**Camera quadcopter for inspection and site security**

**Who needs it and why**
- Inspection and security crews need live pictures from roofs, masts and fence lines. One person carries the aircraft and flies it.
- Product: a four-rotor aircraft with a stabilised camera that can be aimed.

**Flight targets**
- Hover for 12 minutes (0.2 h) on about 290 W, without spare payload.
- Take-off mass at most 2.0 kg with battery, without spare payload.
- Full thrust at least twice the weight, with a spare payload of 0.25 kg on board.
- Ready to fly, within 700 × 700 × 400 mm.

**Camera targets**
- Look from level to straight down, and at least 120° to either side.
- Hold the picture while the aircraft tilts up to 30° in any direction; follow at 90°/s.
- Stay at least 40 mm above the ground at every angle.

**Loads and environment**
- Manoeuvres at three times gravity.
- Touchdown at 1 m/s: take 170 N on the landing gear of one side.
- Outdoor use in air up to 40 °C, including the camera running while parked.

**Must fit**
- The crews' battery packs: four-cell lithium polymer, 14.8 V, 5 Ah, 138 × 49 × 34 mm, 480 g, XT60 connector.
- Our ground unit: 2.4 GHz air radio with two SMA whip antennas.
- Spare payloads up to 35 × 70 × 18 mm, with four M3 screws on a 30.5 mm square.

**Volume and maker**
- 100 aircraft a year.
- We have an assembly shop with lathes, mills, sheet-metal and printing equipment. Regular suppliers do castings, mouldings, pressings, composites, electronics, springs and surface treatment.

## Design

**1. What the numbers ask for**

I plan for 1.7 kg at take-off. The bought units take about 1.17 kg of that, including 480 g of battery and 243 g of motors. Hovering needs 1.7 × 9.81 = 16.7 N, or 19.1 N with the payload.

The load cases are:
- 11 N of full thrust on each arm;
- 22 N on the battery tray: (0.48 + 0.25) kg × 9.81 × 3;
- 170 N on one skid.

**2. Rotor size: flight time against the 700 mm square**

Four 254 mm propellers sweep 0.203 m². Ideal hovering power is 16.7^1.5 / √(2 × 1.225 × 0.203) = 97 W. If 35% of the electrical power ends up as ideal lift, the rotors draw 277 W. Electronics add about 13 W, giving 290 W. Using 80% of 74 Wh gives 12.2 minutes.

- 203 mm propellers raise the total to about 359 W and cut the time to 9.9 minutes.
- 305 mm propellers on the same motor centres would reach the antenna whips, which stand 143 mm from the front rotor axes. To clear the whips by 9 mm the motors must sit 25 mm further out, and the discs then span 693 mm, which uses up the 700.

The motors therefore sit on a 500 mm diagonal, in an X that leaves the nose open to the camera.

| Rotor | Needed | Available |
|---|---|---|
| Thrust | 4.2 N hovering, 9.6 N full | 11 N, but only 8.7 N if 14 A are used at 35% |
| Torque | 0.18 × 4.2/11 = 0.07 N·m hovering | 0.12 N·m rated, 0.18 peak |

The motors are bought, balanced 2212 outrunners of 800 rpm/V with their own bearings, driving the propellers directly. Nuts are right-hand and left-hand, to suit each rotation.

**3. A frame that also carries the current**

Two plates, 23 mm apart, hold the arm roots. An arm's thrust moment at its outer screws, 11 × 184 = 2.0 N·m, becomes about 88 N of push and pull over that height.

The lower plate is the power board: 1.6 mm FR4 with copper planes. A separate distribution board and harness would add a piece and its joints. The price is that landings strain a soldered board. The top plate is 1.5 mm phenolic laminate.

Arms are PA6-GF30 trusses with a 4 mm carbon rod in the spine. Carbon tubes would be light too, but need a clamp at each end. At 400 arms a year a mould is reasonable, and it allows glass-filled nylon, which is much stiffer than printed nylon. Moulding asks for draft, thin ribs and windows that all open one way.

**4. Landing without bending the board**

The skids stand 280 mm apart on 15 × 13 mm carbon legs splayed by 25.5°. The skid is 84.4 mm outboard of its socket, so 170 N gives 14.3 N·m. The board alone, 100 mm wide at the sockets, would see 6 × 14,300 / (100 × 1.6²) = 335 MPa. A stay above each socket therefore reaches the top plate, and the moment becomes about 580 N of push and pull in the two plates.

At the socket's mouth the leg sees 73 N × 166 mm = 12.1 N·m, or 84 MPa in the tube.

**5. Battery behind, camera in front**

Two 10 mm carbon rails carry both. A camera under the battery would hang 35 mm lower and need legs as much longer; height would reach 395 mm of the 400. With the gimbal under the nose, the pack sits 53 mm behind centre: 480 × 53 = 25,400 g·mm. Gimbal, radio and antennas give about 21,800 g·mm in front. The difference shifts the centre of mass by about 2 mm.

The payload bolts to the tray at the aircraft's centre, so one that is centred over its screws doesn't disturb this balance.

**6. A steady picture**

Geared servos would be smaller for their torque, but their play shows in the picture. I use three direct drives in the order yaw, roll, pitch. Each has a 1705 stator, two 5 × 8 × 2.5 mm bearings and a wave washer that removes play. Each gives 0.012 N·m rated and 0.025 peak.

Reaching 90°/s in 0.05 s takes 31 rad/s²:

| Axis | Estimated inertia | Torque |
|---|---|---|
| Yaw | 1.1 × 10⁻⁴ kg·m² | 0.003 N·m |
| Roll | 0.6 × 10⁻⁴ kg·m² | 0.002 N·m |
| Pitch | 0.1 × 10⁻⁴ kg·m² | 0.0003 N·m |

Imbalance matters more. The yaw axis lies 11 mm behind the pitch axis, through the centre of mass it turns. An 11 g brass weight opposite the pitch drive removes 0.003 N·m about the roll axis.

Lugs allow 150° of yaw each way, 35° of roll each way, and pitch from 45° up to 135° down. Four silicone balls separate the gimbal from rotor vibration.

The camera's 2 W go through a gap pad into an aluminium housing. With 4,000 mm² exposed and 13 W/m²K, it runs about 38 K above the air.

**7. Leads that survive the turning**

Spindles have a 3.6 mm bore, with nylon liners of 3.2 mm bore where leads pass through. Three 1.3 mm bundles fit inside a 2.8 mm circle, so roll, pitch and camera leads all pass the yaw axis. Slip rings would allow endless yaw, which nobody asked for.

Each speed controller is limited to 14 A. Four of them and the electronics draw at most 58 A, within the XT60's 60 A. Each rotor branch has its own 25 A fuse. Radio and gimbal have separate 12 V converters, so a gimbal fault leaves the radio working.

**8. Making it**

- Nylon powder printing (PA12): leg sockets, stays, tees, hangers, tray and gimbal shells. Ducts and undercuts need no supports or tools at 100 sets a year.
- Filament printing (PETG): canopy, with its roof on the bed so that the chamfer needs no support, receiver shelf, and vent hood in clear PETG, with its lid on the bed.
- Injection moulding: arms.
- Board supplier: power board and gimbal controller, conformally coated except for pads and contacts.
- Milling: top plate and camera housing. A hot-surface mark is lasered into the housing's anodising.
- Laser cutting: damper plates, motor washers, balance weight.
- Turning: gimbal hubs and idler pin, whose bearing seats need close fits.
- Bought: motors, propellers, controllers, autopilot, radio, camera module, carbon tubes, bearings, screws and inserts. The electronics are ordered with coated boards; contacts, barometer and image sensor stay bare.

**9. Assembly and service**

1. Solder the controllers and the battery leads to the power board and coat the joints. Fit inserts, rods and motors to the arms, and screw the arms on.
2. Add sockets and stays, then the rails with hangers and tray.
3. Close the frame with the top plate, which already carries radio and receiver. Fit the autopilot, connect it, and add the canopy, with the hood glued over its vent.
4. Clamp in the legs.
5. Build the gimbal drives as cartridges, then the gimbal from the camera outward, drawing the leads through with the caps off.
6. Slide the gimbal onto the rails. Fit antennas, propellers and battery.

Legs, gimbal, whips and propellers come off with screws or nuts. A failed speed controller means opening the frame and unsoldering.

**10. Check against the brief**

| Target | Verdict |
|---|---|
| 12 min on 290 W | To be tested; 12.2 min estimated, about 10 with payload; above about 1.73 kg it falls short of 12 |
| 2.0 kg | 1.7 kg estimated, but not shown: it leaves 0.53 kg for made pieces, fasteners and leads, which must be summed from the model; to be weighed |
| Thrust twice the weight | Missed by this sum: 44/19.1 = 2.3 at 11 N a rotor, but at the 35% assumed for hovering the 14 A limit would hold it to about 1.8. A motor and propeller of the same sizes that give 9.6 N within 14 A, at about 41%, must be found on a thrust stand, plus 0.5 N for each 0.1 kg that the aircraft weighs over 1.7 |
| 700 × 700 × 400 mm | Met: 606 × 606 × 360 |
| Camera angles | Angles met: yaw ±150°, roll ±35°, pitch 45° up to 135° down, which leaves 5° of roll and 15° of pitch at 30° of tilt; a skid and a leg block part of the view |
| 90°/s and steady picture | To be tested; the estimated torques are within the drives' rating |
| 40 mm above ground | Met: 47 mm at full roll |
| 3 g manoeuvres | To be tested |
| 170 N touchdown | To be tested: board strain, socket inserts and the top plate beside its slots |
| 40 °C air | To be tested, in sun too; housing near 78 °C in shade, which burns fingers: its top and back carry a hot-surface mark, and the crews must handle the camera by the gimbal's nylon arms. Behind its pad the module runs about 7 K hotter; the supplier must state its limit, and if that is lower the housing needs more surface |
| Pack, radio, payload | Radio and payload met: SMA sockets, M3 square with 42 × 80 × 20 mm of room. The pack has only 1 mm to spare in length, 139 mm between the battery lips, so the crews' packs must be measured, and the lips set further apart if any is longer |
| 100 a year | Processes suit it; not costed |

Weak spots, all still open:
- The whips clear the front propellers by about 9 mm. Folding whips would cross the discs when down, and one left folded could break a blade, so these are rigid right-angle whips with free-turning nuts, unscrewed for transport. If a nut works loose, its whip turns about the socket's axis only, which keeps it outside the discs. A nut that comes right off would drop its whip beside a turning propeller, so the crews must check that both are tight before each flight. The nuts also need a lock, which the model lacks.
- Lead openings and a bare roof vent let rain in, and wet electronics can bring the aircraft down. The boards are therefore conformally coated, and the vent has a glued-on hood, clear so that the autopilot's lamp still shows. Its 4 mm curb holds back water on the roof, and its windows, 288 mm² in all, are no narrower than the vent's 275 mm². A spray test must still prove coating and hood.
- The battery connector hangs on its leads beside the gimbal, and can enter the picture when the camera looks back to the right. A clip must hold it out of view; none is drawn yet.
- Unplugging the pack is the only hard isolation. Do the crews need a switch on the aircraft too?
- A skid crosses the middle of the picture when the camera looks sideways and about 25° down, and a leg when it looks about 130° round from the nose, so the leg is already in view at the 120° asked for. Can the crews turn the aircraft when either hides their subject? If not, skids and legs must be moved.

The model below still lacks a rotor pairing that reaches the thrust. That, the spray test and the other open points above hold up its release, and so does the skid question until the crews have answered it.

design.py (build123d, millimetres) builds the pieces and their assembly, and ends with product, the parts list, where each made piece names the folder of its shop programs. Its other words: bodies: what moves as one, the first standing still; joins: how the copies of a body hold; joints: a tree, each at 0 in the pose drawn; cables: drawn only; order: each copy with the way it comes from, and how far; show: about six seconds of the product at work; yearly: how many are made in a year; spec: the ratings, loads, sizes and flows of such a product; drives: what moves each axis; tools: tool points with their payload; balances: it walks, flies, swims or balances; tolerances: datums, sizes and fits that matter, by piece. Part 1 of 4:

FILE: design.py
"""Camera quadcopter of the 500 mm class with a three-axis gimbal. The nose points to -y, the aircraft's right is -x."""

import math

from build123d import *


# ---- Airframe
MOTOR_RADIUS = 250
ARM_ANGLES = (225, 315, 45, 135)  # front right, front left, rear left, rear right
BOARD_Z, BOARD_T, ROOT_H, PLATE_T = 187.4, 1.6, 23, 1.5
DECK_Z = BOARD_Z + BOARD_T
ARM_Z = DECK_Z + ROOT_H
PLATE_TOP = ARM_Z + PLATE_T
FRAME_HOLE = 2.7  # M2.5 screws in brass inserts throughout
INSERT_HOLE, INSERT_L = 3.5, 4  # the catalogue hole of an M2.5 x 4 heat-set insert; its knurl is larger, and melts into the wall
EDGE, GLUE_GAP, SEAT_GRIP = 0.3, 0.02, 0.01  # lead-in of turned fits; bond line of glued seats; interference of bearing seats
PINCH_GRIP, PINCH_SLIT, PINCH_LUG = 8.5, 1.8, 6.5

# ---- Arm: x runs out from the aircraft's centre, z = 0 is the top of the root
KNEE, UPSWEEP, DRAFT = 76, 2, 0.8
ARM_WIDTHS = [(44, 15), (72, 17), (100, 14.5), (130, 12.3), (175, 11.2), (220, 11), (238, 17.5)]  # x, half width
ARM_DEPTHS = [(44, 8), (59, 8), (61, ROOT_H), (71, ROOT_H), (74, 16), (82, 12), (100, 9.5), (130, 7), (215, 4.8), (232, 4), (275, 4)]
ARM_CROWN = [(74, -0.3), (88, 1.7), (105, 2.6), (150, 2.6), (195, 2.6), (218, 1.6), (231, -0.3)]  # x, height of the ridge
PAD_D, PAD_T, PAD_BORE, PAD_WINDOW = 43, 4, 9, (7.2, 17, 27)  # window: inner and outer radius, half angle
TRUSS_STEP, TRUSS_BAYS, RIB_T, SPINE_HALF, RAIL_T = 10.75, 13, 1.7, 3.3, 1.9
ROOT_SCREWS = [(50, -11), (50, 11), (66, -12), (66, 12)]
FOOT_SCREWS = ROOT_SCREWS[2:]
ROOT_POCKETS, SIDE_POCKETS = [(46.3, 57.4, -7.3, 7.3), (59.4, 74.8, -8, 8)], [(54, 62, 9.9, 13.6), (69.8, 75, 9.9, 14.9)]  # x0, x1, y0, y1
CHANNEL_HALF, CHANNEL_DEPTH = 8.4, 8.3  # the leads' way between the feet
ROD_D, ROD_FROM, ROD_L, ROD_DEPTH = 4, 2, 144, 2.4  # carbon rod in the spine, from the knee on
TIE_BAYS, TIE_W, TIE_T, TIE_HALF = (2, 12), 2.5, 0.9, 5
BULLET_X, BULLET_L, BULLET_D, BULLET_DROP, BULLET_PITCH = 130, 24, 5.4, 14, 6

# ---- Plates; one quarter of each outline under the canopy
BOARD_EDGE = [(31, 97), (45, 76), (45, 61), (65, 40), (70, 22)]
BOARD_SLOT, BOARD_SLOT_SIZE = (17, -58), (13, 6)
PLATE_EDGE = [(30, 85), (30, 56), (40.5, 65.5), (65.5, 40.5), (48, 21)]
PLATE_CORNER, PLATE_LOBE_R = 3, 6
PLATE_SLOTS, PLATE_SLOT_SIZE = [(-32, 0), (32, 0)], (8, 30)

# ---- Rotor drive, a bought 2212 outrunner: z = 0 is the pad
MOTOR_D, BASE_H, TUBE_D, TUBE_TOP, STATOR_SEAT_D = 28, 5.5, 11, 20, 12.4
MOTOR_SCREWS = [(8, 45), (9.5, 135), (8, 225), (9.5, 315)]  # M3 on the standard 16 x 19 cross: radius, angle
BASE_VENTS, BASE_VENT_R, BASE_VENT_D, SCALLOP_W, SCALLOP_H = 4, 9.8, 5, 7, 3
BEARING_684, BEARING_SHOULDER_D = (4, 9, 4), 7.8  # bore, outside, width
STATOR_D, STATOR_Z, STATOR_L, SLOTS, POLES, AIR_GAP = 22, 7.7, 12, 12, 14, 0.25
TOOTH_W, YOKE_T, COIL_GAP = 1.45, 0.75, 0.3
CAN_Z, CAN_TOP, CAN_BORE = 6, 21, 26
BELL_SPIGOT, BELL_RIM, BELL_CONE, BELL_TOP, BELL_ROOF, BELL_ROOM_D, BELL_SEAT_D = 1.1, 23.6, 25.4, 26, 22.3, 24, 13
BELL_VENTS, BELL_VENT_R, BELL_VENT_D, BELL_NOTCH_W, BELL_NOTCH_Z = 6, 9.4, 4.5, 5.4, 23.2
STUD_D, STUD_TOP, COLLAR_D, COLLAR_Z, STEP_D = 6, 42, 8, 20.8, 5.4  # M6 propeller seat
STUD_PITCH, THREAD_Z, RELIEF_D, RELIEF_L, SHAFT_END = 1, 33, 4.6, 2, -2.6
SHIM_T, CLIP_PLAY = 0.3, 0.05
CLIP_32 = (3.2, 7, 0.6)  # DIN 6799: groove, outside, thickness
CROSS_T, CROSS_W, CROSS_HUB_D, CROSS_BORE = 1.52, 7, 12.5, 8
HUB_D, HUB_H = 13, 8.5
NUT_D, NUT_H, NUT_RIM, NUT_TIP_D, NUT_FLANK_R, NUT_THREAD_L = 13.4, 16.5, 3, 3.6, 30, 9
TOMMY_D, TOMMY_Z = 2.5, 11.5  # cross hole for the bar that tightens the nut
BLADE_ANGLES = (304, 233, 134, 47)
BLADE_PITCH = 114  # 10 x 4.5 inch
BLADE = [(5, 3.2, 3.2, 4.4), (12, 5.4, 4.8, 3.8), (22, 8.6, 7.6, 3.1), (38, 11.5, 13.5, 2.8), (56, 12, 15.5, 2.4), (80, 10.6, 13.6, 2),
         (104, 8.2, 10.6, 1.5), (118, 6.4, 8.4, 1.2), (124.5, 5.2, 6.8, 0.9), (127, 3.4, 4.4, 0.6)]  # radius, ahead, behind, thickness
BLADE_Z = 5.2

# ---- Canopy
CANOPY_EDGE = [(41, 97), (41, 58.5), (65.5, 37), (51.5, 0)]
CANOPY_TOP, CANOPY_HEM, CANOPY_WALL, CANOPY_CHAMFER, NOSE_R, WAIST_R, SKIRT_Y = 248, 216.5, 2, 5.2, 19, 32, 67
VENT_RINGS, VENT_BRIDGE = [(8.2, 10.3), (13.2, 15.4)], 2.6
HOOD_D, HOOD_CURB_D, HOOD_WALL, HOOD_WINDOW = 43, 34.8, 1.4, 9
HOOD_SKIRT_Z, HOOD_SILL_Z, HOOD_LID_Z = 2.5, 4, 8  # above the roof
CANOPY_SCREWS, CANOPY_BOSS_D = [(x, y) for y in (-91, 91) for x in (-17, 17)], 8.6
SERVICE_NOTCH = (16, 12)  # in the left waist's hem, for a USB plug on its way to the autopilot
SMA_X, SMA_Z, SMA_D, SMA_PITCH, SMA_HOLE, SMA_L, SMA_NUT = 53, 231.5, 6.35, 0.706, 6.5, 8, 1.8  # SMA, 1/4-36
ELBOW, STEM_D, WHIP_D, WHIP_TIP_D, WHIP_L, WHIP_TAIL = 35, 10.4, 12.2, 9.4, 128.5, 6
KNURL_L, KNURL_ROWS, KNURL_TEETH, KNURL_DEPTH, WHIP_FACET = 7, 5, 16, 0.4, (15, 23, 1)  # facet: from, to, depth
STEM_COLLAR_D, STEM_COLLAR_T, STEM_NECK_D, COUPLING_LIP = 5.5, 1.5, 4, 1.5  # the coupling nut's lip draws the stem's collar against the socket

# ---- Landing gear
SKID_X, SKID_Z, SKID_D, SKID_L, SPLAY = 140, 10.5, 10, 255, 25.5
LEG_D, LEG_L, LEG_FROM, CLAMP_PLAY = 15, 178, 8, 0.1
LEG_REACH = (BOARD_Z - SKID_Z) / math.cos(math.radians(SPLAY))
SOCKET_X = SKID_X - LEG_REACH * math.sin(math.radians(SPLAY))
SOCKET_D, SOCKET_L, SOCKET_FLANGE, SOCKET_LUG = 21, 30, (26, 38, 5), (-13.6, 0, -25)
SOCKET_SCREWS = [(x, y) for x in (-8.5, 8.5) for y in (-14.5, 14.5)]
STAY_FOOT, STAY_W, STAY_HEAD, STAY_SCREWS = 4, 17, (-17, -8), [(-12.5, -4.5), (-12.5, 4.5)]  # x from the socket's middle
TEE_D, TEE_L, TEE_CUP_D, TEE_H, TEE_GUSSET = 14.4, 48, 19.4, 27, (5, 19)  # gusset: thickness, reach
TEE_LUG = (12.8, 22.5)  # y, z of the screws that pinch the leg
SLEEVE_D, SLEEVE_L, SLEEVE_GROOVES, SLEEVE_PITCH, GROOVE_DEPTH = 21, 95.5, 5, 16, 1.5
FOAM_GRIP, RUBBER_GRIP = 1, 0.5  # how much smaller than their tube the bores are
END_CAP_D, END_CAP_L, END_CAP_FLOOR = 11.8, 10, 2.5

# ---- Payload rails, and what hangs on them
RAIL_X, RAIL_Z, RAIL_D, RAIL_FRONT, RAIL_L = 31.5, 175, 10, -117, 220
HANGER_Y, HANGER_D, HANGER_T, HANGER_BORE, HANGER_PAD, HANGER_SCREW = 69, 20, 5, 12.5, (9, 21, 4.5), 6.5
GROMMET_D, GROMMET_LIP = 15, 1.5
FLOOR_DROP, FLOOR_T, CLAMP_W, CLAMP_L, CLAMP_SCREW_DROP = 15.5, 3, 18, 12, 8.7
FLOOR_Z = RAIL_Z - FLOOR_DROP
BATTERY, BATTERY_Y = (49, 138, 34), 53  # four cells, 5 Ah
GRIP_PAD, GRIP_SQUEEZE = (44, 20, 1.5), 0.2
PACK_TOP = GRIP_SQUEEZE - GRIP_PAD[2]
TRAY_W, TRAY_FRONT, LIP, LIP_PLAY = 60, -35, (40, 3, 9), 0.5  # the tray's sizes count from the aircraft's centre
TRAY_WINDOWS, TRAY_WINDOW = (32, 54, 76), (30, 16)
GROMMET_REACH, STOP_RING_L, UNDER_PAD = HANGER_T / 2 + GROMMET_LIP, 4, 7.4  # the rear grommets are caught between clamp and stop ring
TRAY_CLAMPS, STOP_RING_Y = (-27, HANGER_Y - GROMMET_REACH - CLAMP_L / 2), HANGER_Y + GROMMET_REACH + STOP_RING_L / 2
STRAP_YS, STRAP_W, STRAP_T, RELIEF_TONGUE_W = (0, 2 * BATTERY_Y), 20, 1.2, 23
PAYLOAD_PITCH, PAYLOAD_BOSS = 30.5, (8.6, 6)  # M3 on the usual 30.5 square, below the rotors' middle
GIMBAL_Y = -90
BRACKET, BRACKET_WING, BRACKET_CLAMP_Y = (45, 54), (89, 14), 0
BRACKET_SCREWS = [(x, y) for x in (-14, 14) for y in (-19, 19)]
BRACKET_RIB, BRACKET_RIB_X, BRACKET_EYE, BRACKET_EYE_AT, BRACKET_SLOT, BRACKET_SLOT_XS = (2, 40, 1), 7, (3, 7), (19.2, 19), (1.2, 9), (11.5, 14, 16.5)

# ---- Gimbal
DAMPERS = [(x, y) for x in (-28, 28) for y in (-21, 21)]
DAMPER_D, DAMPER_GAP, DAMPER_NECK, DAMPER_HEAD, DAMPER_PLATE_T, DAMPER_PLATE, DAMPER_EAR_D = 12.4, 9, 6.5, (9.4, 1.4), 1.9, (50, 50), 13
BOX_TOP = FLOOR_Z - 2 * DAMPER_PLATE_T - DAMPER_GAP
BOX_W, BOX_LOBE, BOX_LOBE_D, BASE_BOX_H, LID_H, SHELL = 46, 18.5, 12, 10.5, 8, 1.5
BOX_Z = BOX_TOP - LID_H - BASE_BOX_H
BOX_SCREWS, BOX_BOSS_D = [(x, y) for x in (-20, 20) for y in (-20, 20)], 6
CONTROLLER_W, CONTROLLER_T, CONTROLLER_Z, CONTROLLER_CORNER = 42, 1.2, 6.3, 6.5  # on posts in the base, sockets upward
CONTROLLER_SCREWS, CONTROLLER_HOLE = [(x, y) for x in (-18, 18) for y in (-10, 10)], 2
CONTROLLER_SHIFT, USB_OVERHANG = 1.2, 1  # the board is slid forward, so that its USB socket enters the front wall and a plug seats fully
CONTROLLER_PORTS, PORT_R = {"yaw": 0, "roll": 180, "pitch": 90, "camera": 270}, 9.3  # upright sockets round the board's middle
INLET_AT, LEAD_NOTCH, LEAD_NOTCH_X = (8, 17.9), (7.6, 2.5), -9  # the leads from the hollow shaft come up through a notch in the rear edge
DRIVE_SOCKET, DRIVE_PLUG = (9, 2.9, 4.3), (8, 1.9, 5)  # JST SH, 7 poles
CAMERA_SOCKET, CAMERA_PLUG = (8.6, 2.2, 2.2), (7.2, 1.3, 3)  # JST SUR, 8 poles: it mates with no drive's socket or plug
INLET_SOCKET, INLET_PLUG, SOCKET_FLOOR = (10, 2.9, 4.3), (9, 1.9, 5), 1.2  # JST SH, 8 poles
USB_SLOT, USB_Z, REAR_PORT = (9.8, 4), 4.7, (12, 4)  # USB-C
CAMERA_Z, YAW, ROLL, PITCH = 76.5, -10, -12, -4
CAMERA_AHEAD = 11  # of the yaw axis, which so passes through the centre of mass of all that it turns
YAW_RANGE, ROLL_RANGE, PITCH_RANGE = (-150, 150), (-35, 35), (-45, 135)  # pitch: level to straight down, and 45 beyond each for the aircraft's tilt
YAW_FACE, ROLL_FACE, PITCH_FACE = BOX_Z - SHELL - CAMERA_Z, 47.5, 29  # where each stator hub seats, from the camera's centre
YAW_ARM_W = 11
YAW_ARM_BACK, YAW_ARM_BELLY = [(33, 43), (53, 22)], [(42, 21), (32, 32)]  # y, z
FORK_OUTER, FORK_INNER = [(32, 0), (32, 23), (20, 40)], [(19, 27.5), (24.5, 20), (24.5, 0)]
FORK_HEIGHTS, FORK_DUCT, FORK_SPLIT = [(0, 9), (16, 9), (36, 12), (40, 12)], 9, -14.5
FORK_FLUTES, FORK_FLUTE, FORK_FLUTE_AT = 4, (10, 0.8, 0.4), (23.4, 28.2)  # on top of each shoulder
FORK_SCREWS, FORK_PEGS, FORK_GRIP = [(36, -7.6), (36, 7.6)], [(31, -7.6), (31, 7.6)], 2.5  # y, z
WEIGHT_D, WEIGHT_BORE, WEIGHT_GAP, WEIGHT_T = 21, 8, 4, 4.76  # in the idler pod, against the pitch drive's mass
CAMERA_W, CAMERA_R, CAMERA_FRONT, CAMERA_SEAM, CAMERA_BACK, CAMERA_BACK_R, COLLAR_BLEND = 33, 7.5, -21, -17, 19, 4, 2
CAMERA_ROOM, CAMERA_ROOM_R, CAMERA_FLOOR, CAMERA_FLOOR_R = (27, 30.4), 6.5, 17.5, 2.3
LENS_RECESS_D, LENS_D, GLASS_D, SENSOR_Y, SENSOR_W, SENSOR_T = 22.5, 18, 9.5, -1, 22, 1.2
MODULE_L, MODULE_PORT, HEAT_PAD = 17.2, (-7, 0, 5.7), (12, 12, 1.75)  # the video encoder ends the module's stack, and presses a pad on the housing
SENSOR_SCREWS, BEZEL_SCREWS, BEZEL_SCREW_Y = [(-8.5, 8.5), (8.5, 8.5), (-8.5, -8.5), (8.5, -8.5)], (-4.5, 4.5), -13.8
BEZEL_LAND, BEZEL_SEAT, BEZEL_SEAT_D = -CAMERA_ROOM[1] / 2, 0.3 - CAMERA_W / 2, 4

# ---- Gimbal joint, the same on all three axes: z = 0 is the stator hub's seat, +z points to the rotor
DRUM_D, SEAM, DRUM_ROOM_D, CAP_D, CAP_T, CAP_CREASE, CREASE_ANGLE = 25.5, (6.2, 6.8), 21.4, 23, 1, 0.9, 55
HUB_FLANGE_D, HUB_FLANGE_T, HUB_STEP_D, HUB_TUBE_D, HUB_TOP, HUB_SHOULDER_D, HUB_PILOT_D = 20.6, 3, 11.4, 10, 10, 7, 20.8
BEARING_85, BALL_CIRCLE, BALL_D, BALL_PLAY = (5, 8, 2.5), 6.5, 0.8, 0.04
PRESSED_JOURNAL_D, SLIDING_JOURNAL_D, BONDED_SEAT_PLAY = 5.005, 4.99, 0.02  # MR85 seats: 5 k6 under a pressed ring, 5 f6 under a sliding one, 8 F7 round a bonded one
JOINT_STATOR_D, JOINT_STATOR_Z, JOINT_STATOR_L, JOINT_CAN, JOINT_CAN_BORE = 17, 4.7, 5, (4.5, 12), 19.4
ROTOR_DISC_Z, ROTOR_FACE, SPINDLE_END, SPINDLE_BORE, SPINDLE_STEP_D, MOUTH, END_MOUTH = 11, 13.5, -2.3, 3.6, 6, 0.6, 0.2
WAVE, WAVES, WAVE_FREE, WAVE_FITTED = (5.2, 6.8, 0.15), 2, 0.95, 0.5  # bore, outside, strip: 3.5 N of preload on each pair of bearings
CIRCLIP_5, CIRCLIP_ROOM_D = (4.8, 7, 0.6), 10.6  # DIN 471: groove, outside, thickness
LINER_BORE, LINER_PROUD = 3.2, 0.5
JOINT_SCREW_R, JOINT_SCREW_ANGLES, WIRE_HOLE, JOINT_HOLE, LEAD_HOLE, DRIVER_HOLE = 8, (60, 180, 300), 2, 1.9, 7, 3.8
IDLER_FLANGE_T, IDLER_BEARING_Z, IDLER_SCREW_ANGLES = 1.5, 3, (0, 120, 240)
IDLER_FLOOR = IDLER_BEARING_Z - 0.5
POD_BACK, ROLL_BACK, ROTOR_FRONT, ROLL_FRONT = -4, -7, 19, 20.3  # outer faces of the drums
LUG_RADII, LUG_HALF, LUG_Z, GROOVE_R, OVERRUN = (10.55, 11.55), 18, 3, 11.85, 3
PITCH_LUG, ROLL_LUG, YAW_LUG = 210, 180, 0
LEAD_GROOVE_HALF = 10  # degrees, inside the roll and pitch drums
PILOT_17, PILOT_22 = 1.35, 1.75

# ---- Electrics
ESC, ESC_X, ESC_PADS = (32, 16, 6), 42, [(17, -3.9), (17, 3.9)]  # along each arm; plus, minus
BATTERY_PADS, PACK_LEAD_D, ESC_LEAD_D = [(3, -47), (-9, -47)], 3.7, 2.6  # plus, minus; 12 AWG and 16 AWG in thin-wall silicone
PACK_WIRE_HOLE, ESC_WIRE_HOLE = 3.75, 2.15  # plated holes for 12 AWG and 16 AWG
OUTLETS = {"autopilot": (14, 58), "radio": (20, -81), "gimbal": (22, -68)}
AUTOPILOT, FOAM_PAD = (50, 81, 15.5), (40, 60, 3)
AUTOPILOT_PORTS = {"rotor 1": (-16, -8), "rotor 2": (16, -8), "rotor 3": (16, 8), "rotor 4": (-16, 8), "radio": (-8, -32),
                   "gimbal": (8, -32), "receiver": (-8, 32), "power": (8, 32), "buzzer": (-16, 21)}
RADIO, RADIO_Y, RADIO_SCREWS = (56, 37, 16), -65.5, [(x, y) for x in (-22, 22) for y in (-13, 13)]
RADIO_PORTS, RADIO_COAX = {"serial": (-8, 6), "radio power": (-18, -8), "video": (18, -8)}, (22, 12)
SHELF, SHELF_Y, SHELF_SCREW, RECEIVER = (44, 36, 15), 66, 17.5, (34, 34, 11)
BUZZER_AT, BUZZER = (-33, 23), (12, 9.5)
PLUG, PLUG_DEPTH, PLUG_GRIP = (8, 4, 6), 4, 0.04
SUPPLY_PLUGS = {"power": (13, 5, 6), "radio power": (10.2, 5.4, 6)}  # 5 V and 12 V: each fits its own socket only
USB_SOCKET, AUTOPILOT_USB_Z = (8.4, 2.6), 6  # USB-C
XT60, XT60_AT, XT60_LEAN, XT60_TURN, XT60_PITCH = (15, 18, 10), (-48, -29, 86.5), 26, 40, 9  # XT60 in an elbow cover, which spreads the leads
BEND, BUNDLE_D = 3.3, 1.3  # cable bends, in diameters; in the gimbal seven cores of AWG 32, each 0.42 over its FEP, make a bundle


# ---------------------------------------------------------------- Sketches and features that many pieces share
def polar(radius, angle):
    return radius * math.cos(math.radians(angle)), radius * math.sin(math.radians(angle))


def turned_by(point, angle):
    return polar(math.hypot(*point), math.degrees(math.atan2(point[1], point[0])) + angle)


def between(table, x):
    """The value of a table of (x, value) at x."""
    (x0, a), (x1, b) = next((pair for pair in zip(table, table[1:]) if x <= pair[1][0]), table[-2:])
    return a + (b - a) * (x - x0) / (x1 - x0)


def four_quarters(quarter):
    """An outline that is symmetric both ways, from its corners between +y and +x."""
    half = quarter + [(x, -y) for x, y in reversed(quarter) if y]
    return half + [(-x, y) for x, y in reversed(half)]


def outline(points, plane=Plane.XY, corner=0):
    with BuildSketch(plane) as sketch:
        Polygon(*points, align=None)
        if corner:
            fillet(sketch.vertices(), corner)
    return sketch.sketch


def turn(points, plane=Plane.XY, mode=Mode.ADD):
    """Revolves a profile of (radius, z) about the plane's normal."""
    revolve(outline(points, Plane(plane.origin, plane.x_dir, -plane.y_dir)), Axis(plane.origin, plane.z_dir), mode=mode)


def posts(d, z0, z1, at=((0, 0),), plane=Plane.XY, mode=Mode.ADD, bore=0):
    with BuildSketch(plane.offset(z0)) as sketch:
        with Locations(*at):
            Circle(d / 2)
            if bore:
                Circle(bore / 2, mode=Mode.SUBTRACT)
    extrude(sketch.sketch, z1 - z0, mode=mode)


def holes(d, z0, z1, at=((0, 0),), plane=Plane.XY):
    posts(d, z0, z1, at, plane, Mode.SUBTRACT)


def pads(size, z0, z1, at=((0, 0),), plane=Plane.XY, corner=0, mode=Mode.ADD):
    with BuildSketch(plane.offset(z0)) as sketch:
        with Locations(*at):
            RectangleRounded(*size[:2], corner) if corner else Rectangle(*size[:2])
    extrude(sketch.sketch, z1 - z0, mode=mode)


def pockets(size, z0, z1, at=((0, 0),), plane=Plane.XY, corner=0):
    pads(size, z0, z1, at, plane, corner, Mode.SUBTRACT)


def hexagon(flats, z0, z1, plane=Plane.XY, mode=Mode.ADD):
    with BuildSketch(plane.offset(z0)) as sketch:
        RegularPolygon(flats / 2, 6, major_radius=False)
    extrude(sketch.sketch, z1 - z0, mode=mode)


def sector(r0, r1, a0, a1, plane=Plane.XY, corner=0):
    with BuildSketch(plane) as sketch:
        with BuildLine():
            inner, outer = (CenterArc((0, 0), r, a0, a1 - a0) for r in (r0, r1))
            Line(inner @ 0, outer @ 0)
            Line(inner @ 1, outer @ 1)
        make_face()
        if corner:
            fillet(sketch.vertices(), corner)
    return sketch.sketch


def pinch_seats(place):
    """Hole, counterbore and nut trap of a pinch screw whose slit lies at the place's origin."""
    plane = Plane(place)
    holes(FRAME_HOLE + 0.2, -CLAMP_W / 2, CLAMP_W / 2, plane=plane)
    holes(5, PINCH_GRIP / 2, CLAMP_W / 2 + 1, plane=plane)
    hexagon(5.2, -CLAMP_W / 2 - 1, -PINCH_GRIP / 2, plane, Mode.SUBTRACT)


def tube(d, bore, length, edge=0):
    with BuildPart() as part:
        posts(d, 0, length, bore=bore)
        if edge:
            chamfer(part.edges().filter_by(GeomType.CIRCLE), edge)
    return part.part


def bearing_seat(bearing, shoulder_d, play=-SEAT_GRIP):
    """A seat with its lead-in and shoulder, as (radius, depth)."""
    _, d, width = bearing
    return [(d / 2 + 0.2, 0), ((d + play) / 2, EDGE), ((d + play) / 2, width), (shoulder_d / 2, width)]


def two_seats(lower, upper, top):
    """The bore of a bearing tube, from its top down to z = 0."""
    return [(r, top - depth) for r, depth in upper] + lower[::-1]


def clip_groove(journal, clip, top):
    """The corners of a clip's groove, from below."""
    foot = top - clip[2] - CLIP_PLAY
    return [(journal / 2, foot), (clip[0] / 2, foot), (clip[0] / 2, top), (journal / 2, top)]


# ---------------------------------------------------------------- Airframe
def rise(x):
    return max(x - KNEE, 0) * math.tan(math.radians(UPSWEEP))


SLOPE = Pos(KNEE, 0, 0) * Rot(0, -UPSWEEP, 0)
PAD = Pos(MOTOR_RADIUS, 0, rise(MOTOR_RADIUS)) * Rot(0, -UPSWEEP, 0)
MOTOR_HOLES = [polar(*screw) for screw in MOTOR_SCREWS]


def drafted(sketch, height):
    """A core that rises from the sketch and narrows by the mould's draft."""
    with BuildPart() as core:
        extrude(sketch, height)
        levels = core.faces().sort_by(Axis.Z)
        draft(levels[1:-1], Plane(levels[0].center()), DRAFT)
    return core.part


def arm_blank():
    """The arm's outside: drafted plan, side profile and crown."""
    tip = ARM_DEPTHS[-1][0]
    with BuildPart() as part:
        with BuildSketch(Plane((0, 0, rise(tip)), (1, 0, 0), (0, 0, -1))) as plan:
            Polygon(*ARM_WIDTHS, *[(x, -y) for x, y in reversed(ARM_WIDTHS)], align=None)
            with Locations((MOTOR_RADIUS, 0)):
                Circle(PAD_D / 2)
            fillet(plan.vertices().filter_by_position(Axis.X, ARM_WIDTHS[1][0] - 1, ARM_WIDTHS[-2][0] + 1), 30)
            fillet(plan.vertices().group_by(Axis.X)[0], 3)
        extrude(amount=ROOT_H + rise(tip), taper=DRAFT)
        top = [(x, rise(x)) for x in (tip, KNEE, ARM_DEPTHS[0][0] - 1)]
        under = [(top[-1][0], -ARM_DEPTHS[0][1]), *[(x, rise(x) - depth) for x, depth in ARM_DEPTHS[1:]]]
        extrude(outline(under + top, Plane.XZ), PAD_D, both=True, mode=Mode.INTERSECT)
        for x, height in ARM_CROWN:
            half = between(ARM_WIDTHS, min(x, ARM_WIDTHS[-2][0])) - 0.5
            with BuildSketch(Plane.YZ.offset(x)):
                with BuildLine():
                    ridge = ThreePointArc((-half, rise(x) - 0.8), (0, rise(x) + height), (half, rise(x) - 0.8))
                    Line(ridge @ 1, ridge @ 0)
                make_face()
        loft(ruled=True)
    return part.part


def truss_bay(k, side):
    """The k-th triangular window between spine and rail; a half bay closes the truss at each end."""
    xs = [KNEE + min(max(k + step, 0), TRUSS_BAYS + 1) * TRUSS_STEP for step in range(3)]
    on_rail = (k % 2 == 0, k % 2 == 1, k % 2 == 0)
    ys = [between(ARM_WIDTHS[:-1], x) - RAIL_T + RIB_T / 2 if rail else SPINE_HALF - RIB_T / 2 for x, rail in zip(xs, on_rail)]
    with BuildSketch(Plane.XY.offset(rise(xs[0]) - between(ARM_DEPTHS, xs[0]) - 0.5)) as sketch:
        Polygon(*[(x, side * y) for x, y in zip(xs, ys)], align=None)
        offset(amount=-RIB_T / 2, kind=Kind.INTERSECTION)
        fillet(sketch.vertices(), 0.7)
    return sketch.sketch


def truss_windows():
    return [drafted(truss_bay(k, side), ROOT_H - 3) for k in range(-1, TRUSS_BAYS + 1) for side in (-1, 1)]


def foot_pins(z0, z1):
    """The holes of the feet, from a face to half their height: an insert's seat, then a taper."""
    seat = z0 + math.copysign(INSERT_L + 0.5, z1 - z0)
    with BuildPart() as pins:
        for x, y in FOOT_SCREWS:
            turn([(0, z0), (INSERT_HOLE / 2, z0), (INSERT_HOLE / 2, seat), (INSERT_HOLE / 2 - 0.2, z1), (0, z1)], Plane.XY.shift_origin((x, y, 0)))
    return pins.part


def make_arm():
    with BuildPart() as part:
        add(arm_blank())
        add(truss_windows(), mode=Mode.SUBTRACT)
        for x0, x1, y0, y1 in ROOT_POCKETS + SIDE_POCKETS + [(x0, x1, -y1, -y0) for x0, x1, y0, y1 in SIDE_POCKETS]:
            add(drafted(outline([(x0, y0), (x1, y0), (x1, y1), (x0, y1)], Plane.XY.offset(-ROOT_H - 1), 1.2), ROOT_H + 3), mode=Mode.SUBTRACT)
        wide = CHANNEL_HALF + 0.4
        channel = [(-CHANNEL_HALF, -CHANNEL_DEPTH), (CHANNEL_HALF, -CHANNEL_DEPTH), (wide, -ROOT_H - 1), (-wide, -ROOT_H - 1)]
        extrude(outline(channel, Plane.YZ.offset(ARM_WIDTHS[0][0])), BULLET_X - ARM_WIDTHS[0][0], mode=Mode.SUBTRACT)
        # groove for the carbon rod, open below
        with BuildSketch(Plane(SLOPE * Plane.YZ.offset(ROD_FROM - 3).location)):
            half = ROD_D / 2 + 0.05
            with BuildLine():
                crest = ThreePointArc((-half, -ROD_DEPTH), (0, half - ROD_DEPTH), (half, -ROD_DEPTH))
                Polyline(crest @ 1, (half + 0.2, -ROOT_H / 2), (-half - 0.2, -ROOT_H / 2), crest @ 0)
            make_face()
        groove = extrude(amount=ROD_L + 6, mode=Mode.PRIVATE)
        ends = [(KNEE + ROD_FROM - 1.2, -ROOT_H), (KNEE + ROD_FROM + ROD_L + 1.2, -ROOT_H), (KNEE + ROD_FROM + ROD_L + 0.4, 10), (KNEE + ROD_FROM - 0.4, 10)]
        add(groove & extrude(outline(ends, Plane.XZ), ROD_D, both=True, mode=Mode.PRIVATE), mode=Mode.SUBTRACT)
        holes(INSERT_HOLE, -ROOT_H, 0, ROOT_SCREWS[:2])
        add([foot_pins(face, -ROOT_H / 2) for face in (0, -ROOT_H)], mode=Mode.SUBTRACT)
        # motor pad: four windows, the shaft's hole and the screws' holes
        under_pad = Plane.XY.shift_origin((MOTOR_RADIUS, 0, 0)).offset(rise(MOTOR_RADIUS) - PAD_T - 1)
        r0, r1, half_angle = PAD_WINDOW
        for k in range(BASE_VENTS):
            add(drafted(sector(r0, r1, 90 * k - half_angle, 90 * k + half_angle, under_pad, 1.5), PAD_T + 2), mode=Mode.SUBTRACT)
        turn([(0, 0), (PAD_BORE / 2 + 0.1, 0), (PAD_BORE / 2, PAD_T + 2), (0, PAD_T + 2)], under_pad, Mode.SUBTRACT)
        holes(3.5, 0, PAD_T + 2, MOTOR_HOLES, under_pad)
    return part.part


def make_arm_rod():
    return tube(ROD_D, 0, ROD_L)


ROOT_HOLES, RADIO_HOLES = [turned_by(p, a) for a in ARM_ANGLES for p in ROOT_SCREWS], [(x, y + RADIO_Y) for x, y in RADIO_SCREWS]
SHELF_HOLES = [(side * SHELF_SCREW, SHELF_Y) for side in (-1, 1)]
STAY_HOLES = [(side * (SOCKET_X + x), side * y) for side in (-1, 1) for x, y in STAY_SCREWS]
PLATE_HOLES = ROOT_HOLES + RADIO_HOLES + SHELF_HOLES + STAY_HOLES
HANGERS = [(x, y) for x in (-RAIL_X, RAIL_X) for y in (-HANGER_Y, HANGER_Y)]
HANGER_HOLES = [(x, y + dy) for x, y in HANGERS for dy in (-HANGER_SCREW, HANGER_SCREW)]
SOCKET_HOLES = [(side * (SOCKET_X + x), side * y) for side in (-1, 1) for x, y in SOCKET_SCREWS]
FOOT_HOLES = [turned_by(p, a) for a in ARM_ANGLES for p in FOOT_SCREWS]
BOARD_HOLES = FOOT_HOLES + HANGER_HOLES + SOCKET_HOLES + CANOPY_SCREWS


def make_top_plate():
    with BuildPart() as part:
        with BuildSketch() as plan:
            Polygon(*four_quarters(PLATE_EDGE), align=None)
            lobes = [v for v in plan.vertices() if any(math.dist((abs(v.X), abs(v.Y)), corner) < 0.1 for corner in PLATE_EDGE[2:4])]
            others = [v for v in plan.vertices() if v not in lobes]
            fillet(lobes, PLATE_LOBE_R)
            fillet([v for v in plan.vertices() if any(v.distance_to(other) < 0.01 for other in others)], PLATE_CORNER)
        extrude(amount=PLATE_T)
        pockets(PLATE_SLOT_SIZE, 0, PLATE_T, PLATE_SLOTS, corner=PLATE_CORNER)
        holes(FRAME_HOLE, 0, PLATE_T, PLATE_HOLES)
    return part.part


def make_power_board():
    with BuildPart() as part:
        extrude(outline(four_quarters(BOARD_EDGE), corner=PLATE_CORNER), BOARD_T)
        pockets(BOARD_SLOT_SIZE, 0, BOARD_T, [BOARD_SLOT], corner=2)
        holes(FRAME_HOLE, 0, BOARD_T, BOARD_HOLES)
        holes(PACK_WIRE_HOLE, 0, BOARD_T, BATTERY_PADS)
        holes(ESC_WIRE_HOLE, 0, BOARD_T, [turned_by(pad, angle) for angle in ARM_ANGLES for pad in ESC_PADS])
    return part.part


def shoulder(side):
    """The antenna socket's place on a front shoulder of the canopy: z points out of the wall, x up."""
    (x0, y0), (x1, y1) = CANOPY_EDGE[1:3]
    return Plane((side * SMA_X, -between([(x0, y0), (x1, y1)], SMA_X), SMA_Z), (0, 0, 1), (side * (y0 - y1), x0 - x1, 0))


def canopy_body(wall):
    """The canopy's outside, or with a wall its room."""
    with BuildPart() as part:
        with BuildSketch(Plane.XY.offset(DECK_Z)) as plan:
            Polygon(*four_quarters(CANOPY_EDGE), align=None)
            fillet([v for v in plan.vertices() if abs(v.Y) > SKIRT_Y], NOSE_R)
            fillet([v for v in plan.vertices() if abs(v.Y) < 1], WAIST_R)
            if wall:
                offset(amount=-wall, kind=Kind.INTERSECTION)
        extrude(amount=CANOPY_TOP - wall - DECK_Z)
        chamfer(part.faces().sort_by(Axis.Z)[-1].edges(), CANOPY_CHAMFER - 0.6 * wall)
    return part.part


def make_canopy():
    with BuildPart() as part:
        add(canopy_body(0))
        add(canopy_body(CANOPY_WALL), mode=Mode.SUBTRACT)
        pockets((2 * SKID_X, 2 * SKIRT_Y), DECK_Z, CANOPY_HEM)
        pockets((SERVICE_NOTCH[0], 2 * SERVICE_NOTCH[1]), 0, SKID_X, [(0, CANOPY_HEM)], Plane.YZ, 3)
        # screw columns in nose and tail, tied to the wall
        posts(CANOPY_BOSS_D, DECK_Z, CANOPY_TOP - 1, CANOPY_SCREWS)
        add(canopy_body(0), mode=Mode.INTERSECT)
        holes(INSERT_HOLE, DECK_Z, DECK_Z + INSERT_L + 2, CANOPY_SCREWS)
        # vent: two rings, each broken by four bridges
        with BuildSketch(Plane.XY.offset(CANOPY_TOP)):
            for r0, r1 in reversed(VENT_RINGS):
                Circle(r1)
                Circle(r0, mode=Mode.SUBTRACT)
            for angle in (0, 90):
                Rectangle(3 * VENT_RINGS[1][1], VENT_BRIDGE, rotation=angle, mode=Mode.SUBTRACT)
        extrude(amount=-CANOPY_WALL, mode=Mode.SUBTRACT)
        for side in (-1, 1):
            holes(SMA_HOLE, -CANOPY_WALL - 1, 1, plane=shoulder(side))
    return part.part


def make_vent_hood():
    # Air leaves through the windows under the lid and down behind the skirt; the curb keeps water on the roof out of the vent.
    with BuildPart() as part:
        posts(HOOD_CURB_D, 0, HOOD_LID_Z, bore=HOOD_CURB_D - 2 * HOOD_WALL)
        for angle in range(0, 180, 45):
            pockets((HOOD_CURB_D + 1, HOOD_WINDOW), HOOD_SILL_Z, HOOD_LID_Z, plane=Plane.XY.rotated((0, 0, angle)))
        posts(HOOD_D, HOOD_LID_Z, HOOD_LID_Z + HOOD_WALL)
        posts(HOOD_D, HOOD_SKIRT_Z, HOOD_LID_Z, bore=HOOD_D - 2 * HOOD_WALL)
    return part.part


def make_receiver_shelf():
    with BuildPart() as part:
        pads(SHELF, SHELF[2] - CANOPY_WALL, SHELF[2], corner=4)
        feet = [(side * SHELF_SCREW, 0) for side in (-1, 1)]
        pads((CANOPY_WALL, SHELF[1] - 8), 0, SHELF[2], feet)
        posts(CANOPY_BOSS_D, 0, SHELF[2], feet)
        holes(INSERT_HOLE, 0, INSERT_L + 2, feet)
    return part.part


# ---------------------------------------------------------------- Landing gear and rails
SOCKET_AXIS = Rot(0, -SPLAY, 0)
SOCKET_PINCH = SOCKET_AXIS * Pos(*SOCKET_LUG) * Rot(90, 0, 0) * Rot(0, 0, 90)
TEE_PINCHES = [Pos(0, side * TEE_LUG[0], TEE_LUG[1]) * Rot(0, 90, 0) for side in (-1, 1)]


def make_leg_socket():
    axis, seat = Plane(SOCKET_AXIS), LEG_FROM + LEG_L - LEG_REACH
    lug_x, _, lug_z = SOCKET_LUG
    with BuildPart() as part:
        posts(SOCKET_D, -SOCKET_L, SOCKET_D / 2, plane=axis)
        web = [(0, 0), (SOCKET_FLANGE[0] / 2, 0), turned_by((SOCKET_D / 2 + 3, 4 - SOCKET_L), SPLAY), turned_by((0, 4 - SOCKET_L), SPLAY)]
        extrude(outline(web, Plane.XZ), 1.5, both=True)
        lug = [(0, lug_z - 4.5), (lug_x - 4.2, lug_z - 4.5), (lug_x - 4.2, lug_z + 4.5), (0, lug_z + 4.5)]
        extrude(outline(lug, Plane(SOCKET_AXIS * Plane.XZ.location), 3), PINCH_LUG, both=True)
        split(bisect_by=Plane.XY, keep=Keep.BOTTOM)
        pads(SOCKET_FLANGE, -SOCKET_FLANGE[2], 0, corner=4)
        bore = (LEG_D + CLAMP_PLAY) / 2
        turn([(0, seat), (bore, seat), (bore, 0.6 - SOCKET_L), (bore + 0.6, -SOCKET_L), (0, -SOCKET_L)], axis, Mode.SUBTRACT)
        pockets((SOCKET_D, PINCH_SLIT), -SOCKET_L - 1, seat - 4, [(-SOCKET_D / 2, 0)], axis)
        pinch_seats(SOCKET_PINCH)
        holes(INSERT_HOLE, -SOCKET_FLANGE[2], 0, SOCKET_SCREWS)
    return part.part


def make_leg_stay():
    # It stands on the socket's screws and is screwed to the top plate, so that the leg's moment goes into both plates as push and pull
    inner, outer = STAY_HEAD
    toe = SOCKET_FLANGE[0] / 2
    with BuildPart() as part:
        pads(SOCKET_FLANGE, 0, STAY_FOOT, corner=4)
        extrude(outline([(inner, 0), (toe, 0), (toe, STAY_FOOT + 1), (outer, ROOT_H), (inner, ROOT_H)], Plane.XZ), STAY_W / 2, both=True)
        window = [(inner + 3, STAY_FOOT), (toe - 5, STAY_FOOT), (outer - 1, ROOT_H - 7.5), (inner + 3, ROOT_H - 7.5)]
        extrude(outline(window, Plane.XZ, 1.5), STAY_W / 2, both=True, mode=Mode.SUBTRACT)
        holes(FRAME_HOLE + 0.2, 0, STAY_FOOT, SOCKET_SCREWS)
        holes(INSERT_HOLE, ROOT_H - INSERT_L - 2, ROOT_H, STAY_SCREWS)
    return part.part


def make_skid_tee():
    # Two screws draw the slit cup shut on the leg; the skid is glued into the saddle.
    (lug_y, lug_z), (gusset_t, reach) = TEE_LUG, TEE_GUSSET
    with BuildPart() as part:
        posts(TEE_D, -TEE_L / 2, TEE_L / 2, plane=Plane.XZ)
        chamfer(part.edges().filter_by(GeomType.CIRCLE), 0.6)
        cup = TEE_CUP_D / 2
        turn([(0, 0), (TEE_D / 2 - 0.6, 0), (cup, LEG_FROM), (cup, TEE_H - 4), (cup + 0.5, TEE_H - 3.5), (cup + 0.5, TEE_H), (0, TEE_H)])
        pads((2 * lug_y + 8, 8.4), -PINCH_LUG + 1, PINCH_LUG - 1, [(0, lug_z)], Plane.YZ, 3.5)
        extrude(outline([(-reach, TEE_D / 2 - 1), (reach, TEE_D / 2 - 1), (cup - 1, lug_z - 5), (1 - cup, lug_z - 5)], Plane.YZ), gusset_t / 2, both=True)
        bore = (LEG_D + CLAMP_PLAY) / 2
        turn([(0, LEG_FROM), (bore, LEG_FROM), (bore, TEE_H - 0.6), (bore + 0.6, TEE_H), (0, TEE_H)], mode=Mode.SUBTRACT)
        bore, end = SKID_D / 2 + CLAMP_PLAY, TEE_L / 2
        turn([(0, -end), (bore + 0.5, -end), (bore, 1 - end), (bore, end - 1), (bore + 0.5, end), (0, end)], Plane.XZ, Mode.SUBTRACT)
        pockets((PINCH_SLIT, TEE_L), LEG_FROM + 2, TEE_H)
        for place in TEE_PINCHES:
            pinch_seats(place)
    return part.part


def make_leg_tube():
    return tube(LEG_D, LEG_D - 2, LEG_L)


def make_skid_tube():
    return tube(SKID_D, SKID_D - 2, SKID_L)


def make_rail():
    return tube(RAIL_D, RAIL_D - 2, RAIL_L)


def make_skid_sleeve():
    with BuildPart() as part:
        posts(SLEEVE_D, 0, SLEEVE_L, bore=SKID_D - FOAM_GRIP)
        fillet(part.edges().filter_by(GeomType.CIRCLE).group_by(SortBy.RADIUS)[-1], 2)
        for k in range(SLEEVE_GROOVES):
            with Locations((0, 0, SLEEVE_L / 2 + (k - SLEEVE_GROOVES // 2) * SLEEVE_PITCH)):
                Torus(SLEEVE_D / 2 + 0.4, GROOVE_DEPTH + 0.4, mode=Mode.SUBTRACT)
    return part.part


def make_skid_cap():
    with BuildPart() as part:
        posts(END_CAP_D, END_CAP_FLOOR - END_CAP_L, END_CAP_FLOOR)
        fillet(part.edges().sort_by(Axis.Z)[-1], 1.2)
        holes(SKID_D - RUBBER_GRIP, END_CAP_FLOOR - END_CAP_L, 0)
        holes(3, END_CAP_FLOOR - 1, END_CAP_FLOOR)
    return part.part


def make_rail_hanger():
    top = BOARD_Z - RAIL_Z
    with BuildPart() as part:
        with BuildSketch(Plane.XZ):
            Circle(HANGER_D / 2)
            Rectangle(HANGER_D, top, align=(Align.CENTER, Align.MIN))
            Circle(HANGER_BORE / 2, mode=Mode.SUBTRACT)
        extrude(amount=HANGER_T / 2, both=True)
        pads(HANGER_PAD, top - HANGER_PAD[2], top, corner=4)
        holes(INSERT_HOLE, top - HANGER_PAD[2], top, [(0, -HANGER_SCREW), (0, HANGER_SCREW)])
    return part.part


def make_rail_grommet():
    bore, lip, neck, half = (RAIL_D - RUBBER_GRIP) / 2, GROMMET_D / 2, HANGER_BORE / 2, HANGER_T / 2
    side = [(bore, half + GROMMET_LIP), (lip - 0.7, half + GROMMET_LIP), (lip, half + 0.8), (lip, half), (neck, half)]
    with BuildPart() as part:
        turn(side + [(r, -z) for r, z in reversed(side)])
    return part.part


def clamp_pinches(ys):
    """The pinch screws of rail clamps, heads outward; z = 0 is the underside of the floor."""
    return [Pos(side * RAIL_X, y, FLOOR_DROP - CLAMP_SCREW_DROP) * Rot(0, side * 90, 0) * Rot(0, 0, 90) for y in ys for side in (-1, 1)]


def rail_arches(y, length, play):
    """An arch round each rail, standing on a floor."""
    axes, face = [(side * RAIL_X, FLOOR_DROP) for side in (-1, 1)], Plane.XZ.offset(-y)
    bore, end = (RAIL_D + play) / 2, length / 2
    posts(CLAMP_W, -end, end, axes, face)
    pads((CLAMP_W, length), 0, FLOOR_DROP, [(x, y) for x, _ in axes])
    for x, z in axes:
        profile = [(0, -end), (bore + 0.5, -end), (bore, 0.5 - end), (bore, end - 0.5), (bore + 0.5, end), (0, end)]
        turn(profile, face.shift_origin((x, y, z)), Mode.SUBTRACT)


def rail_clamps(ys):
    """Arches that are slit below the rail."""
    for y in ys:
        rail_arches(y, CLAMP_L, CLAMP_PLAY)
        pockets((PINCH_SLIT, CLAMP_L + 8), 0, FLOOR_DROP, [(side * RAIL_X, y) for side in (-1, 1)])
    for place in clamp_pinches(ys):
        pinch_seats(place)


def make_battery_tray():
    # The pack hangs below, between two lips; a spare payload is screwed on top, between the rails.
    lips = [(0, BATTERY_Y + side * (BATTERY[1] / 2 + LIP_PLAY + LIP[1] / 2)) for side in (-1, 1)]
    rear = lips[1][1] + LIP[1] / 2
    payload = [(x * PAYLOAD_PITCH / 2, y * PAYLOAD_PITCH / 2) for x in (-1, 1) for y in (-1, 1)]
    with BuildPart() as part:
        pads((TRAY_W, rear - TRAY_FRONT), 0, FLOOR_T, [(0, (rear + TRAY_FRONT) / 2)], corner=5)
        posts(PAYLOAD_BOSS[0], 0, PAYLOAD_BOSS[1], payload)
        pads(LIP, -LIP[2], 0, lips, corner=1)
        chamfer(part.faces().group_by(Axis.Z)[0].edges(), 0.8)
        holes(3.4, 0, PAYLOAD_BOSS[1], payload)
        holes(6, -LIP[2], FLOOR_T, payload)
        pockets(TRAY_WINDOW, 0, FLOOR_T, [(0, y) for y in TRAY_WINDOWS], corner=4)
        strap_x = (BATTERY[0] + STRAP_T) / 2
        pockets((STRAP_T + 1, STRAP_W + 2), 0, FLOOR_T, [(x, y) for x in (-strap_x, strap_x) for y in STRAP_YS], corner=0.8)
        holes(8, 0, FLOOR_T, [(x, y) for x, y in CANOPY_SCREWS if y > 0])  # way in for the canopy's screws
        # strain relief: the battery leads are pushed into two keyholes of a tongue, below their solder joints
        middle, front = (BATTERY_PADS[0][0] + BATTERY_PADS[1][0]) / 2, BATTERY_PADS[0][1] - PACK_LEAD_D - 1
        pads((RELIEF_TONGUE_W, TRAY_FRONT + 4 - front), 0, FLOOR_T, [(middle, (TRAY_FRONT + 4 + front) / 2)], corner=2)
        holes(PACK_LEAD_D, 0, FLOOR_T, BATTERY_PADS)
        pockets((0.75 * PACK_LEAD_D, PACK_LEAD_D + 2), 0, FLOOR_T, [(x, front + 2) for x, _ in BATTERY_PADS])
        rail_clamps(TRAY_CLAMPS)
        rail_arches(STOP_RING_Y, STOP_RING_L, 4 * CLAMP_PLAY)
        split(bisect_by=Plane.XY.offset(FLOOR_DROP + UNDER_PAD), keep=Keep.BOTTOM)  # the arches pass under the hangers' pads
    return part.part


def make_grip_pad():
    with BuildPart() as part:
        pads(GRIP_PAD, -GRIP_PAD[2], 0, corner=2)
    return part.part


def make_gimbal_bracket():
    with BuildPart() as part:
        with BuildSketch() as plan:
            Rectangle(*BRACKET)
            with Locations((0, BRACKET_CLAMP_Y)):
                Rectangle(*BRACKET_WING)
            fillet(plan.vertices(), 3.5)
        extrude(amount=FLOOR_T)
        holes(FRAME_HOLE + 0.2, 0, FLOOR_T, BRACKET_SCREWS)
        for side in (-1, 1):
            pads(BRACKET_RIB, FLOOR_T, FLOOR_T + BRACKET_RIB[2], [(side * BRACKET_RIB_X, 0)], corner=0.8)
            pockets(BRACKET_EYE, 0, FLOOR_T, [(side * BRACKET_EYE_AT[0], BRACKET_EYE_AT[1])], corner=1)
            pockets(BRACKET_SLOT, FLOOR_T - 1, FLOOR_T, [(side * x, 0) for x in BRACKET_SLOT_XS], corner=0.5)
        rail_clamps([BRACKET_CLAMP_Y])
    return part.part


# ---------------------------------------------------------------- Rotor drive
# Turned outlines as (radius, z), each from its free end toward the largest diameter
BASE_SEAT = bearing_seat(BEARING_684, BEARING_SHOULDER_D)
BASE_FOOT = [(MOTOR_D / 2 - 1.2, 0), (MOTOR_D / 2, SCALLOP_H - 0.4)]

BASE_TUBE = [(TUBE_D / 2 - GLUE_GAP - EDGE, TUBE_TOP), (TUBE_D / 2 - GLUE_GAP, TUBE_TOP - EDGE), (TUBE_D / 2 - GLUE_GAP, STATOR_Z),
             (STATOR_SEAT_D / 2, STATOR_Z), (STATOR_SEAT_D / 2, BASE_H), (MOTOR_D / 2, BASE_H)]
BASE_VENT_HOLES = [polar(BASE_VENT_R, 360 * k / BASE_VENTS) for k in range(BASE_VENTS)]
BELL_FOOT = CAN_TOP - BELL_SPIGOT
BELL_ROOM = [(BELL_ROOM_D / 2, BELL_FOOT), (BELL_ROOM_D / 2, BELL_ROOF), (STUD_D / 2 + EDGE, BELL_ROOF), (STUD_D / 2, BELL_ROOF + EDGE)]
BELL_SKIRT = [(CAN_BORE / 2 - GLUE_GAP - EDGE, BELL_FOOT), (CAN_BORE / 2 - GLUE_GAP, BELL_FOOT + EDGE), (CAN_BORE / 2 - GLUE_GAP, CAN_TOP),
              (MOTOR_D / 2, CAN_TOP)]
BELL_CROWN = [(BELL_SEAT_D / 2, BELL_TOP), (BELL_SEAT_D / 2 + 0.6, BELL_CONE), (MOTOR_D / 2 - 0.8, BELL_RIM + 0.8), (MOTOR_D / 2, BELL_RIM)]
BELL_VENT_HOLES = [polar(BELL_VENT_R, 360 * k / BELL_VENTS) for k in range(BELL_VENTS)]
SHAFT_STUD = [(STUD_D / 2 - 0.7, STUD_TOP), (STUD_D / 2, STUD_TOP - 0.7), (STUD_D / 2, BELL_ROOF), (COLLAR_D / 2, BELL_ROOF)]
SHAFT_RELIEF = [(STUD_D / 2, THREAD_Z), (RELIEF_D / 2, THREAD_Z), (RELIEF_D / 2, THREAD_Z - RELIEF_L), (STUD_D / 2, THREAD_Z - RELIEF_L)]
SHAFT_JOURNAL = [(BEARING_684[0] / 2 - EDGE, SHAFT_END), (BEARING_684[0] / 2, SHAFT_END + EDGE), (BEARING_684[0] / 2, TUBE_TOP),
                 (STEP_D / 2, TUBE_TOP), (STEP_D / 2, COLLAR_Z), (COLLAR_D / 2, COLLAR_Z)]
SHAFT_GROOVE = clip_groove(BEARING_684[0], CLIP_32, -SHIM_T)
NUT_COLLAR = [(NUT_D / 2 - EDGE, 0), (NUT_D / 2, EDGE), (NUT_D / 2, NUT_RIM)]
NUT_FOOT, NUT_NOSE = (NUT_D / 2 - 0.7, NUT_RIM + 0.7), (NUT_TIP_D / 2 + 0.5, NUT_H - 0.5)


def make_motor_base():
    with BuildPart() as part:
        turn(BASE_FOOT + BASE_TUBE[::-1] + two_seats(BASE_SEAT, BASE_SEAT, TUBE_TOP))
        with BuildSketch():
            with PolarLocations(BASE_VENT_R + MOTOR_D / 4, BASE_VENTS):
                SlotCenterToCenter(MOTOR_D / 2, SCALLOP_W)
        extrude(amount=SCALLOP_H, mode=Mode.SUBTRACT)
        holes(BASE_VENT_D, 0, BASE_H, BASE_VENT_HOLES)
        holes(3, 0, BASE_H, MOTOR_HOLES)
    return part.part


def make_motor_bell():
    with BuildPart() as part:
        turn(BELL_ROOM[::-1] + BELL_SKIRT + BELL_CROWN[::-1] + [(STUD_D / 2, BELL_TOP)])
        with BuildSketch(Plane.XY.offset(BELL_NOTCH_Z)):
            with PolarLocations(BELL_VENT_R + MOTOR_D / 4, BELL_VENTS):
                SlotCenterToCenter(MOTOR_D / 2, BELL_NOTCH_W)
        extrude(amount=BELL_TOP - BELL_NOTCH_Z, mode=Mode.SUBTRACT)
        holes(BELL_VENT_D, BELL_ROOF, BELL_TOP, BELL_VENT_HOLES)
    return part.part


def make_motor_shaft():
    # The M6 thread is right-handed under a silver nut and left-handed under a black one.
    with BuildPart() as part:
        turn([(0, SHAFT_END), *SHAFT_JOURNAL, *SHAFT_STUD[::-1], (0, STUD_TOP)])
        turn(SHAFT_GROOVE, mode=Mode.SUBTRACT)
        turn(SHAFT_RELIEF, mode=Mode.SUBTRACT)
    return part.part


def make_propeller_nut():
    with BuildPart() as part:
        with BuildSketch(Plane.XZ):
            with BuildLine():
                Polyline(NUT_NOSE, (NUT_TIP_D / 2, NUT_H), (0, NUT_H), (0, NUT_THREAD_L), (STUD_D / 2, NUT_THREAD_L), (STUD_D / 2, 0), *NUT_COLLAR, NUT_FOOT)
                RadiusArc(NUT_FOOT, NUT_NOSE, -NUT_FLANK_R)
            make_face()
        revolve(axis=Axis.Z)
        holes(TOMMY_D, -NUT_D / 2, NUT_D / 2, [(0, TOMMY_Z)], Plane.YZ)
    return part.part


def make_motor_cross():
    with BuildPart() as part:
        with BuildSketch() as plan:
            Circle(CROSS_HUB_D / 2)
            for radius, angle in MOTOR_SCREWS[:2]:
                SlotCenterToCenter(2 * radius, CROSS_W, rotation=angle)
            with Locations(*MOTOR_HOLES):
                Circle(1.7, mode=Mode.SUBTRACT)
            Circle(CROSS_BORE / 2, mode=Mode.SUBTRACT)
        extrude(amount=CROSS_T)
    return part.part


def stator_core(d, bore, z, length):
    """Twelve laminated teeth on a yoke."""
    with BuildPart() as part:
        with BuildSketch(Plane.XY.offset(z)):
            Circle(d / 2)
            Circle(d / 2 - 0.6, mode=Mode.SUBTRACT)
            with PolarLocations(d / 2, SLOTS, 180 / SLOTS):
                Rectangle(2, d / 16, mode=Mode.SUBTRACT)
            with PolarLocations((d + bore) / 4, SLOTS):
                Rectangle((d - bore) / 2 - 0.6, TOOTH_W)
            Circle(bore / 2 + YOKE_T)
            Circle(bore / 2, mode=Mode.SUBTRACT)
        extrude(amount=length)
        chamfer(part.edges().filter_by(GeomType.CIRCLE).group_by(SortBy.RADIUS)[0], 0.2)
    return part.part


def stator_winding(d, bore, z, length, head):
    """A coil on each tooth, which widens with its slots, and the ring of the star point."""
    r0, r1 = bore / 2 + YOKE_T + 0.1, d / 2 - 0.95
    with BuildPart() as coil:
        for r in (r0, r1):
            with BuildSketch(Plane.YZ.offset(r)):
                RectangleRounded(2 * r * math.tan(math.pi / SLOTS) - COIL_GAP, length + 2 * head, 0.9)
        loft(ruled=True)
        pockets((TOOTH_W, length), r0, r1, plane=Plane.YZ)
    with BuildPart() as part:
        with Locations((0, 0, z + length / 2)), PolarLocations(0, SLOTS):
            add(coil.part)
        posts(2 * r0 + 1.6, z - head + 0.1, z - 0.2, bore=2 * r0 + 0.6)
    return part.part


def magnet_can(d, bore, z0, z1, stator_d, z, length):
    """A steel ring with fourteen magnets bonded in."""
    with BuildPart() as part:
        posts(d, z0, z1, bore=bore)
        chamfer(part.edges().filter_by(GeomType.CIRCLE), 0.15)
        half = 140 / POLES
        magnets = [sector(stator_d / 2 + AIR_GAP, bore / 2 + 0.1, 360 * k / POLES - half, 360 * k / POLES + half,
                          Plane.XY.offset(z)).face() for k in range(POLES)]
        extrude(magnets, length)
    return part.part


def make_motor_stator():
    return stator_core(STATOR_D, TUBE_D, STATOR_Z, STATOR_L)


def make_motor_winding():
    return stator_winding(STATOR_D, TUBE_D, STATOR_Z, STATOR_L, 1.5)


def make_motor_rotor():
    return magnet_can(MOTOR_D, CAN_BORE, CAN_Z, CAN_TOP, STATOR_D, STATOR_Z, STATOR_L)


def propeller(hand):
    """Two blades of constant pitch; hand is 1 for one that turns anticlockwise seen from above."""
    with BuildPart() as blade:
        for radius, ahead, behind, thick in BLADE:
            angle = min(math.degrees(math.atan(BLADE_PITCH / (2 * math.pi * radius))), 31)
            chord = ahead + behind
            with BuildSketch(Plane.YZ.offset(radius)):
                with BuildLine():
                    foil = [(-behind, 0), (0.35 * chord - behind, 0.5 * thick), (0.72 * chord - behind, 0.66 * thick), (ahead, 0),
                            (0.72 * chord - behind, -0.34 * thick), (0.35 * chord - behind, -0.16 * thick)]
                    points = [(hand * y, z + BLADE_Z - 3 / radius) for y, z in (turned_by(p, angle) for p in foil)]
                    Spline(*points[:4])
                    Spline(*points[3:], points[0])
                make_face()
        loft()
    with BuildPart() as part:
        posts(HUB_D, 0, HUB_H)
        with PolarLocations(0, 2):
            add(blade.part)
        holes(STUD_D + 0.05, 0, HUB_H)
    return part.part


def make_propeller_ccw():
    return propeller(1)


def make_propeller_cw():
    return propeller(-1)


# ---------------------------------------------------------------- Gimbal joint
JOINT_HOLES = [polar(JOINT_SCREW_R, a) for a in JOINT_SCREW_ANGLES]
IDLER_HOLES = [polar(JOINT_SCREW_R, a) for a in IDLER_SCREW_ANGLES]
YAW_JOINT = Plane((0, CAMERA_AHEAD, YAW_FACE), (0, 1, 0), (0, 0, -1))
ROLL_JOINT = Plane((0, ROLL_FACE, 0), (0, 0, 1), (0, -1, 0))
PITCH_JOINT = Plane((PITCH_FACE, 0, 0), (0, 1, 0), (-1, 0, 0))
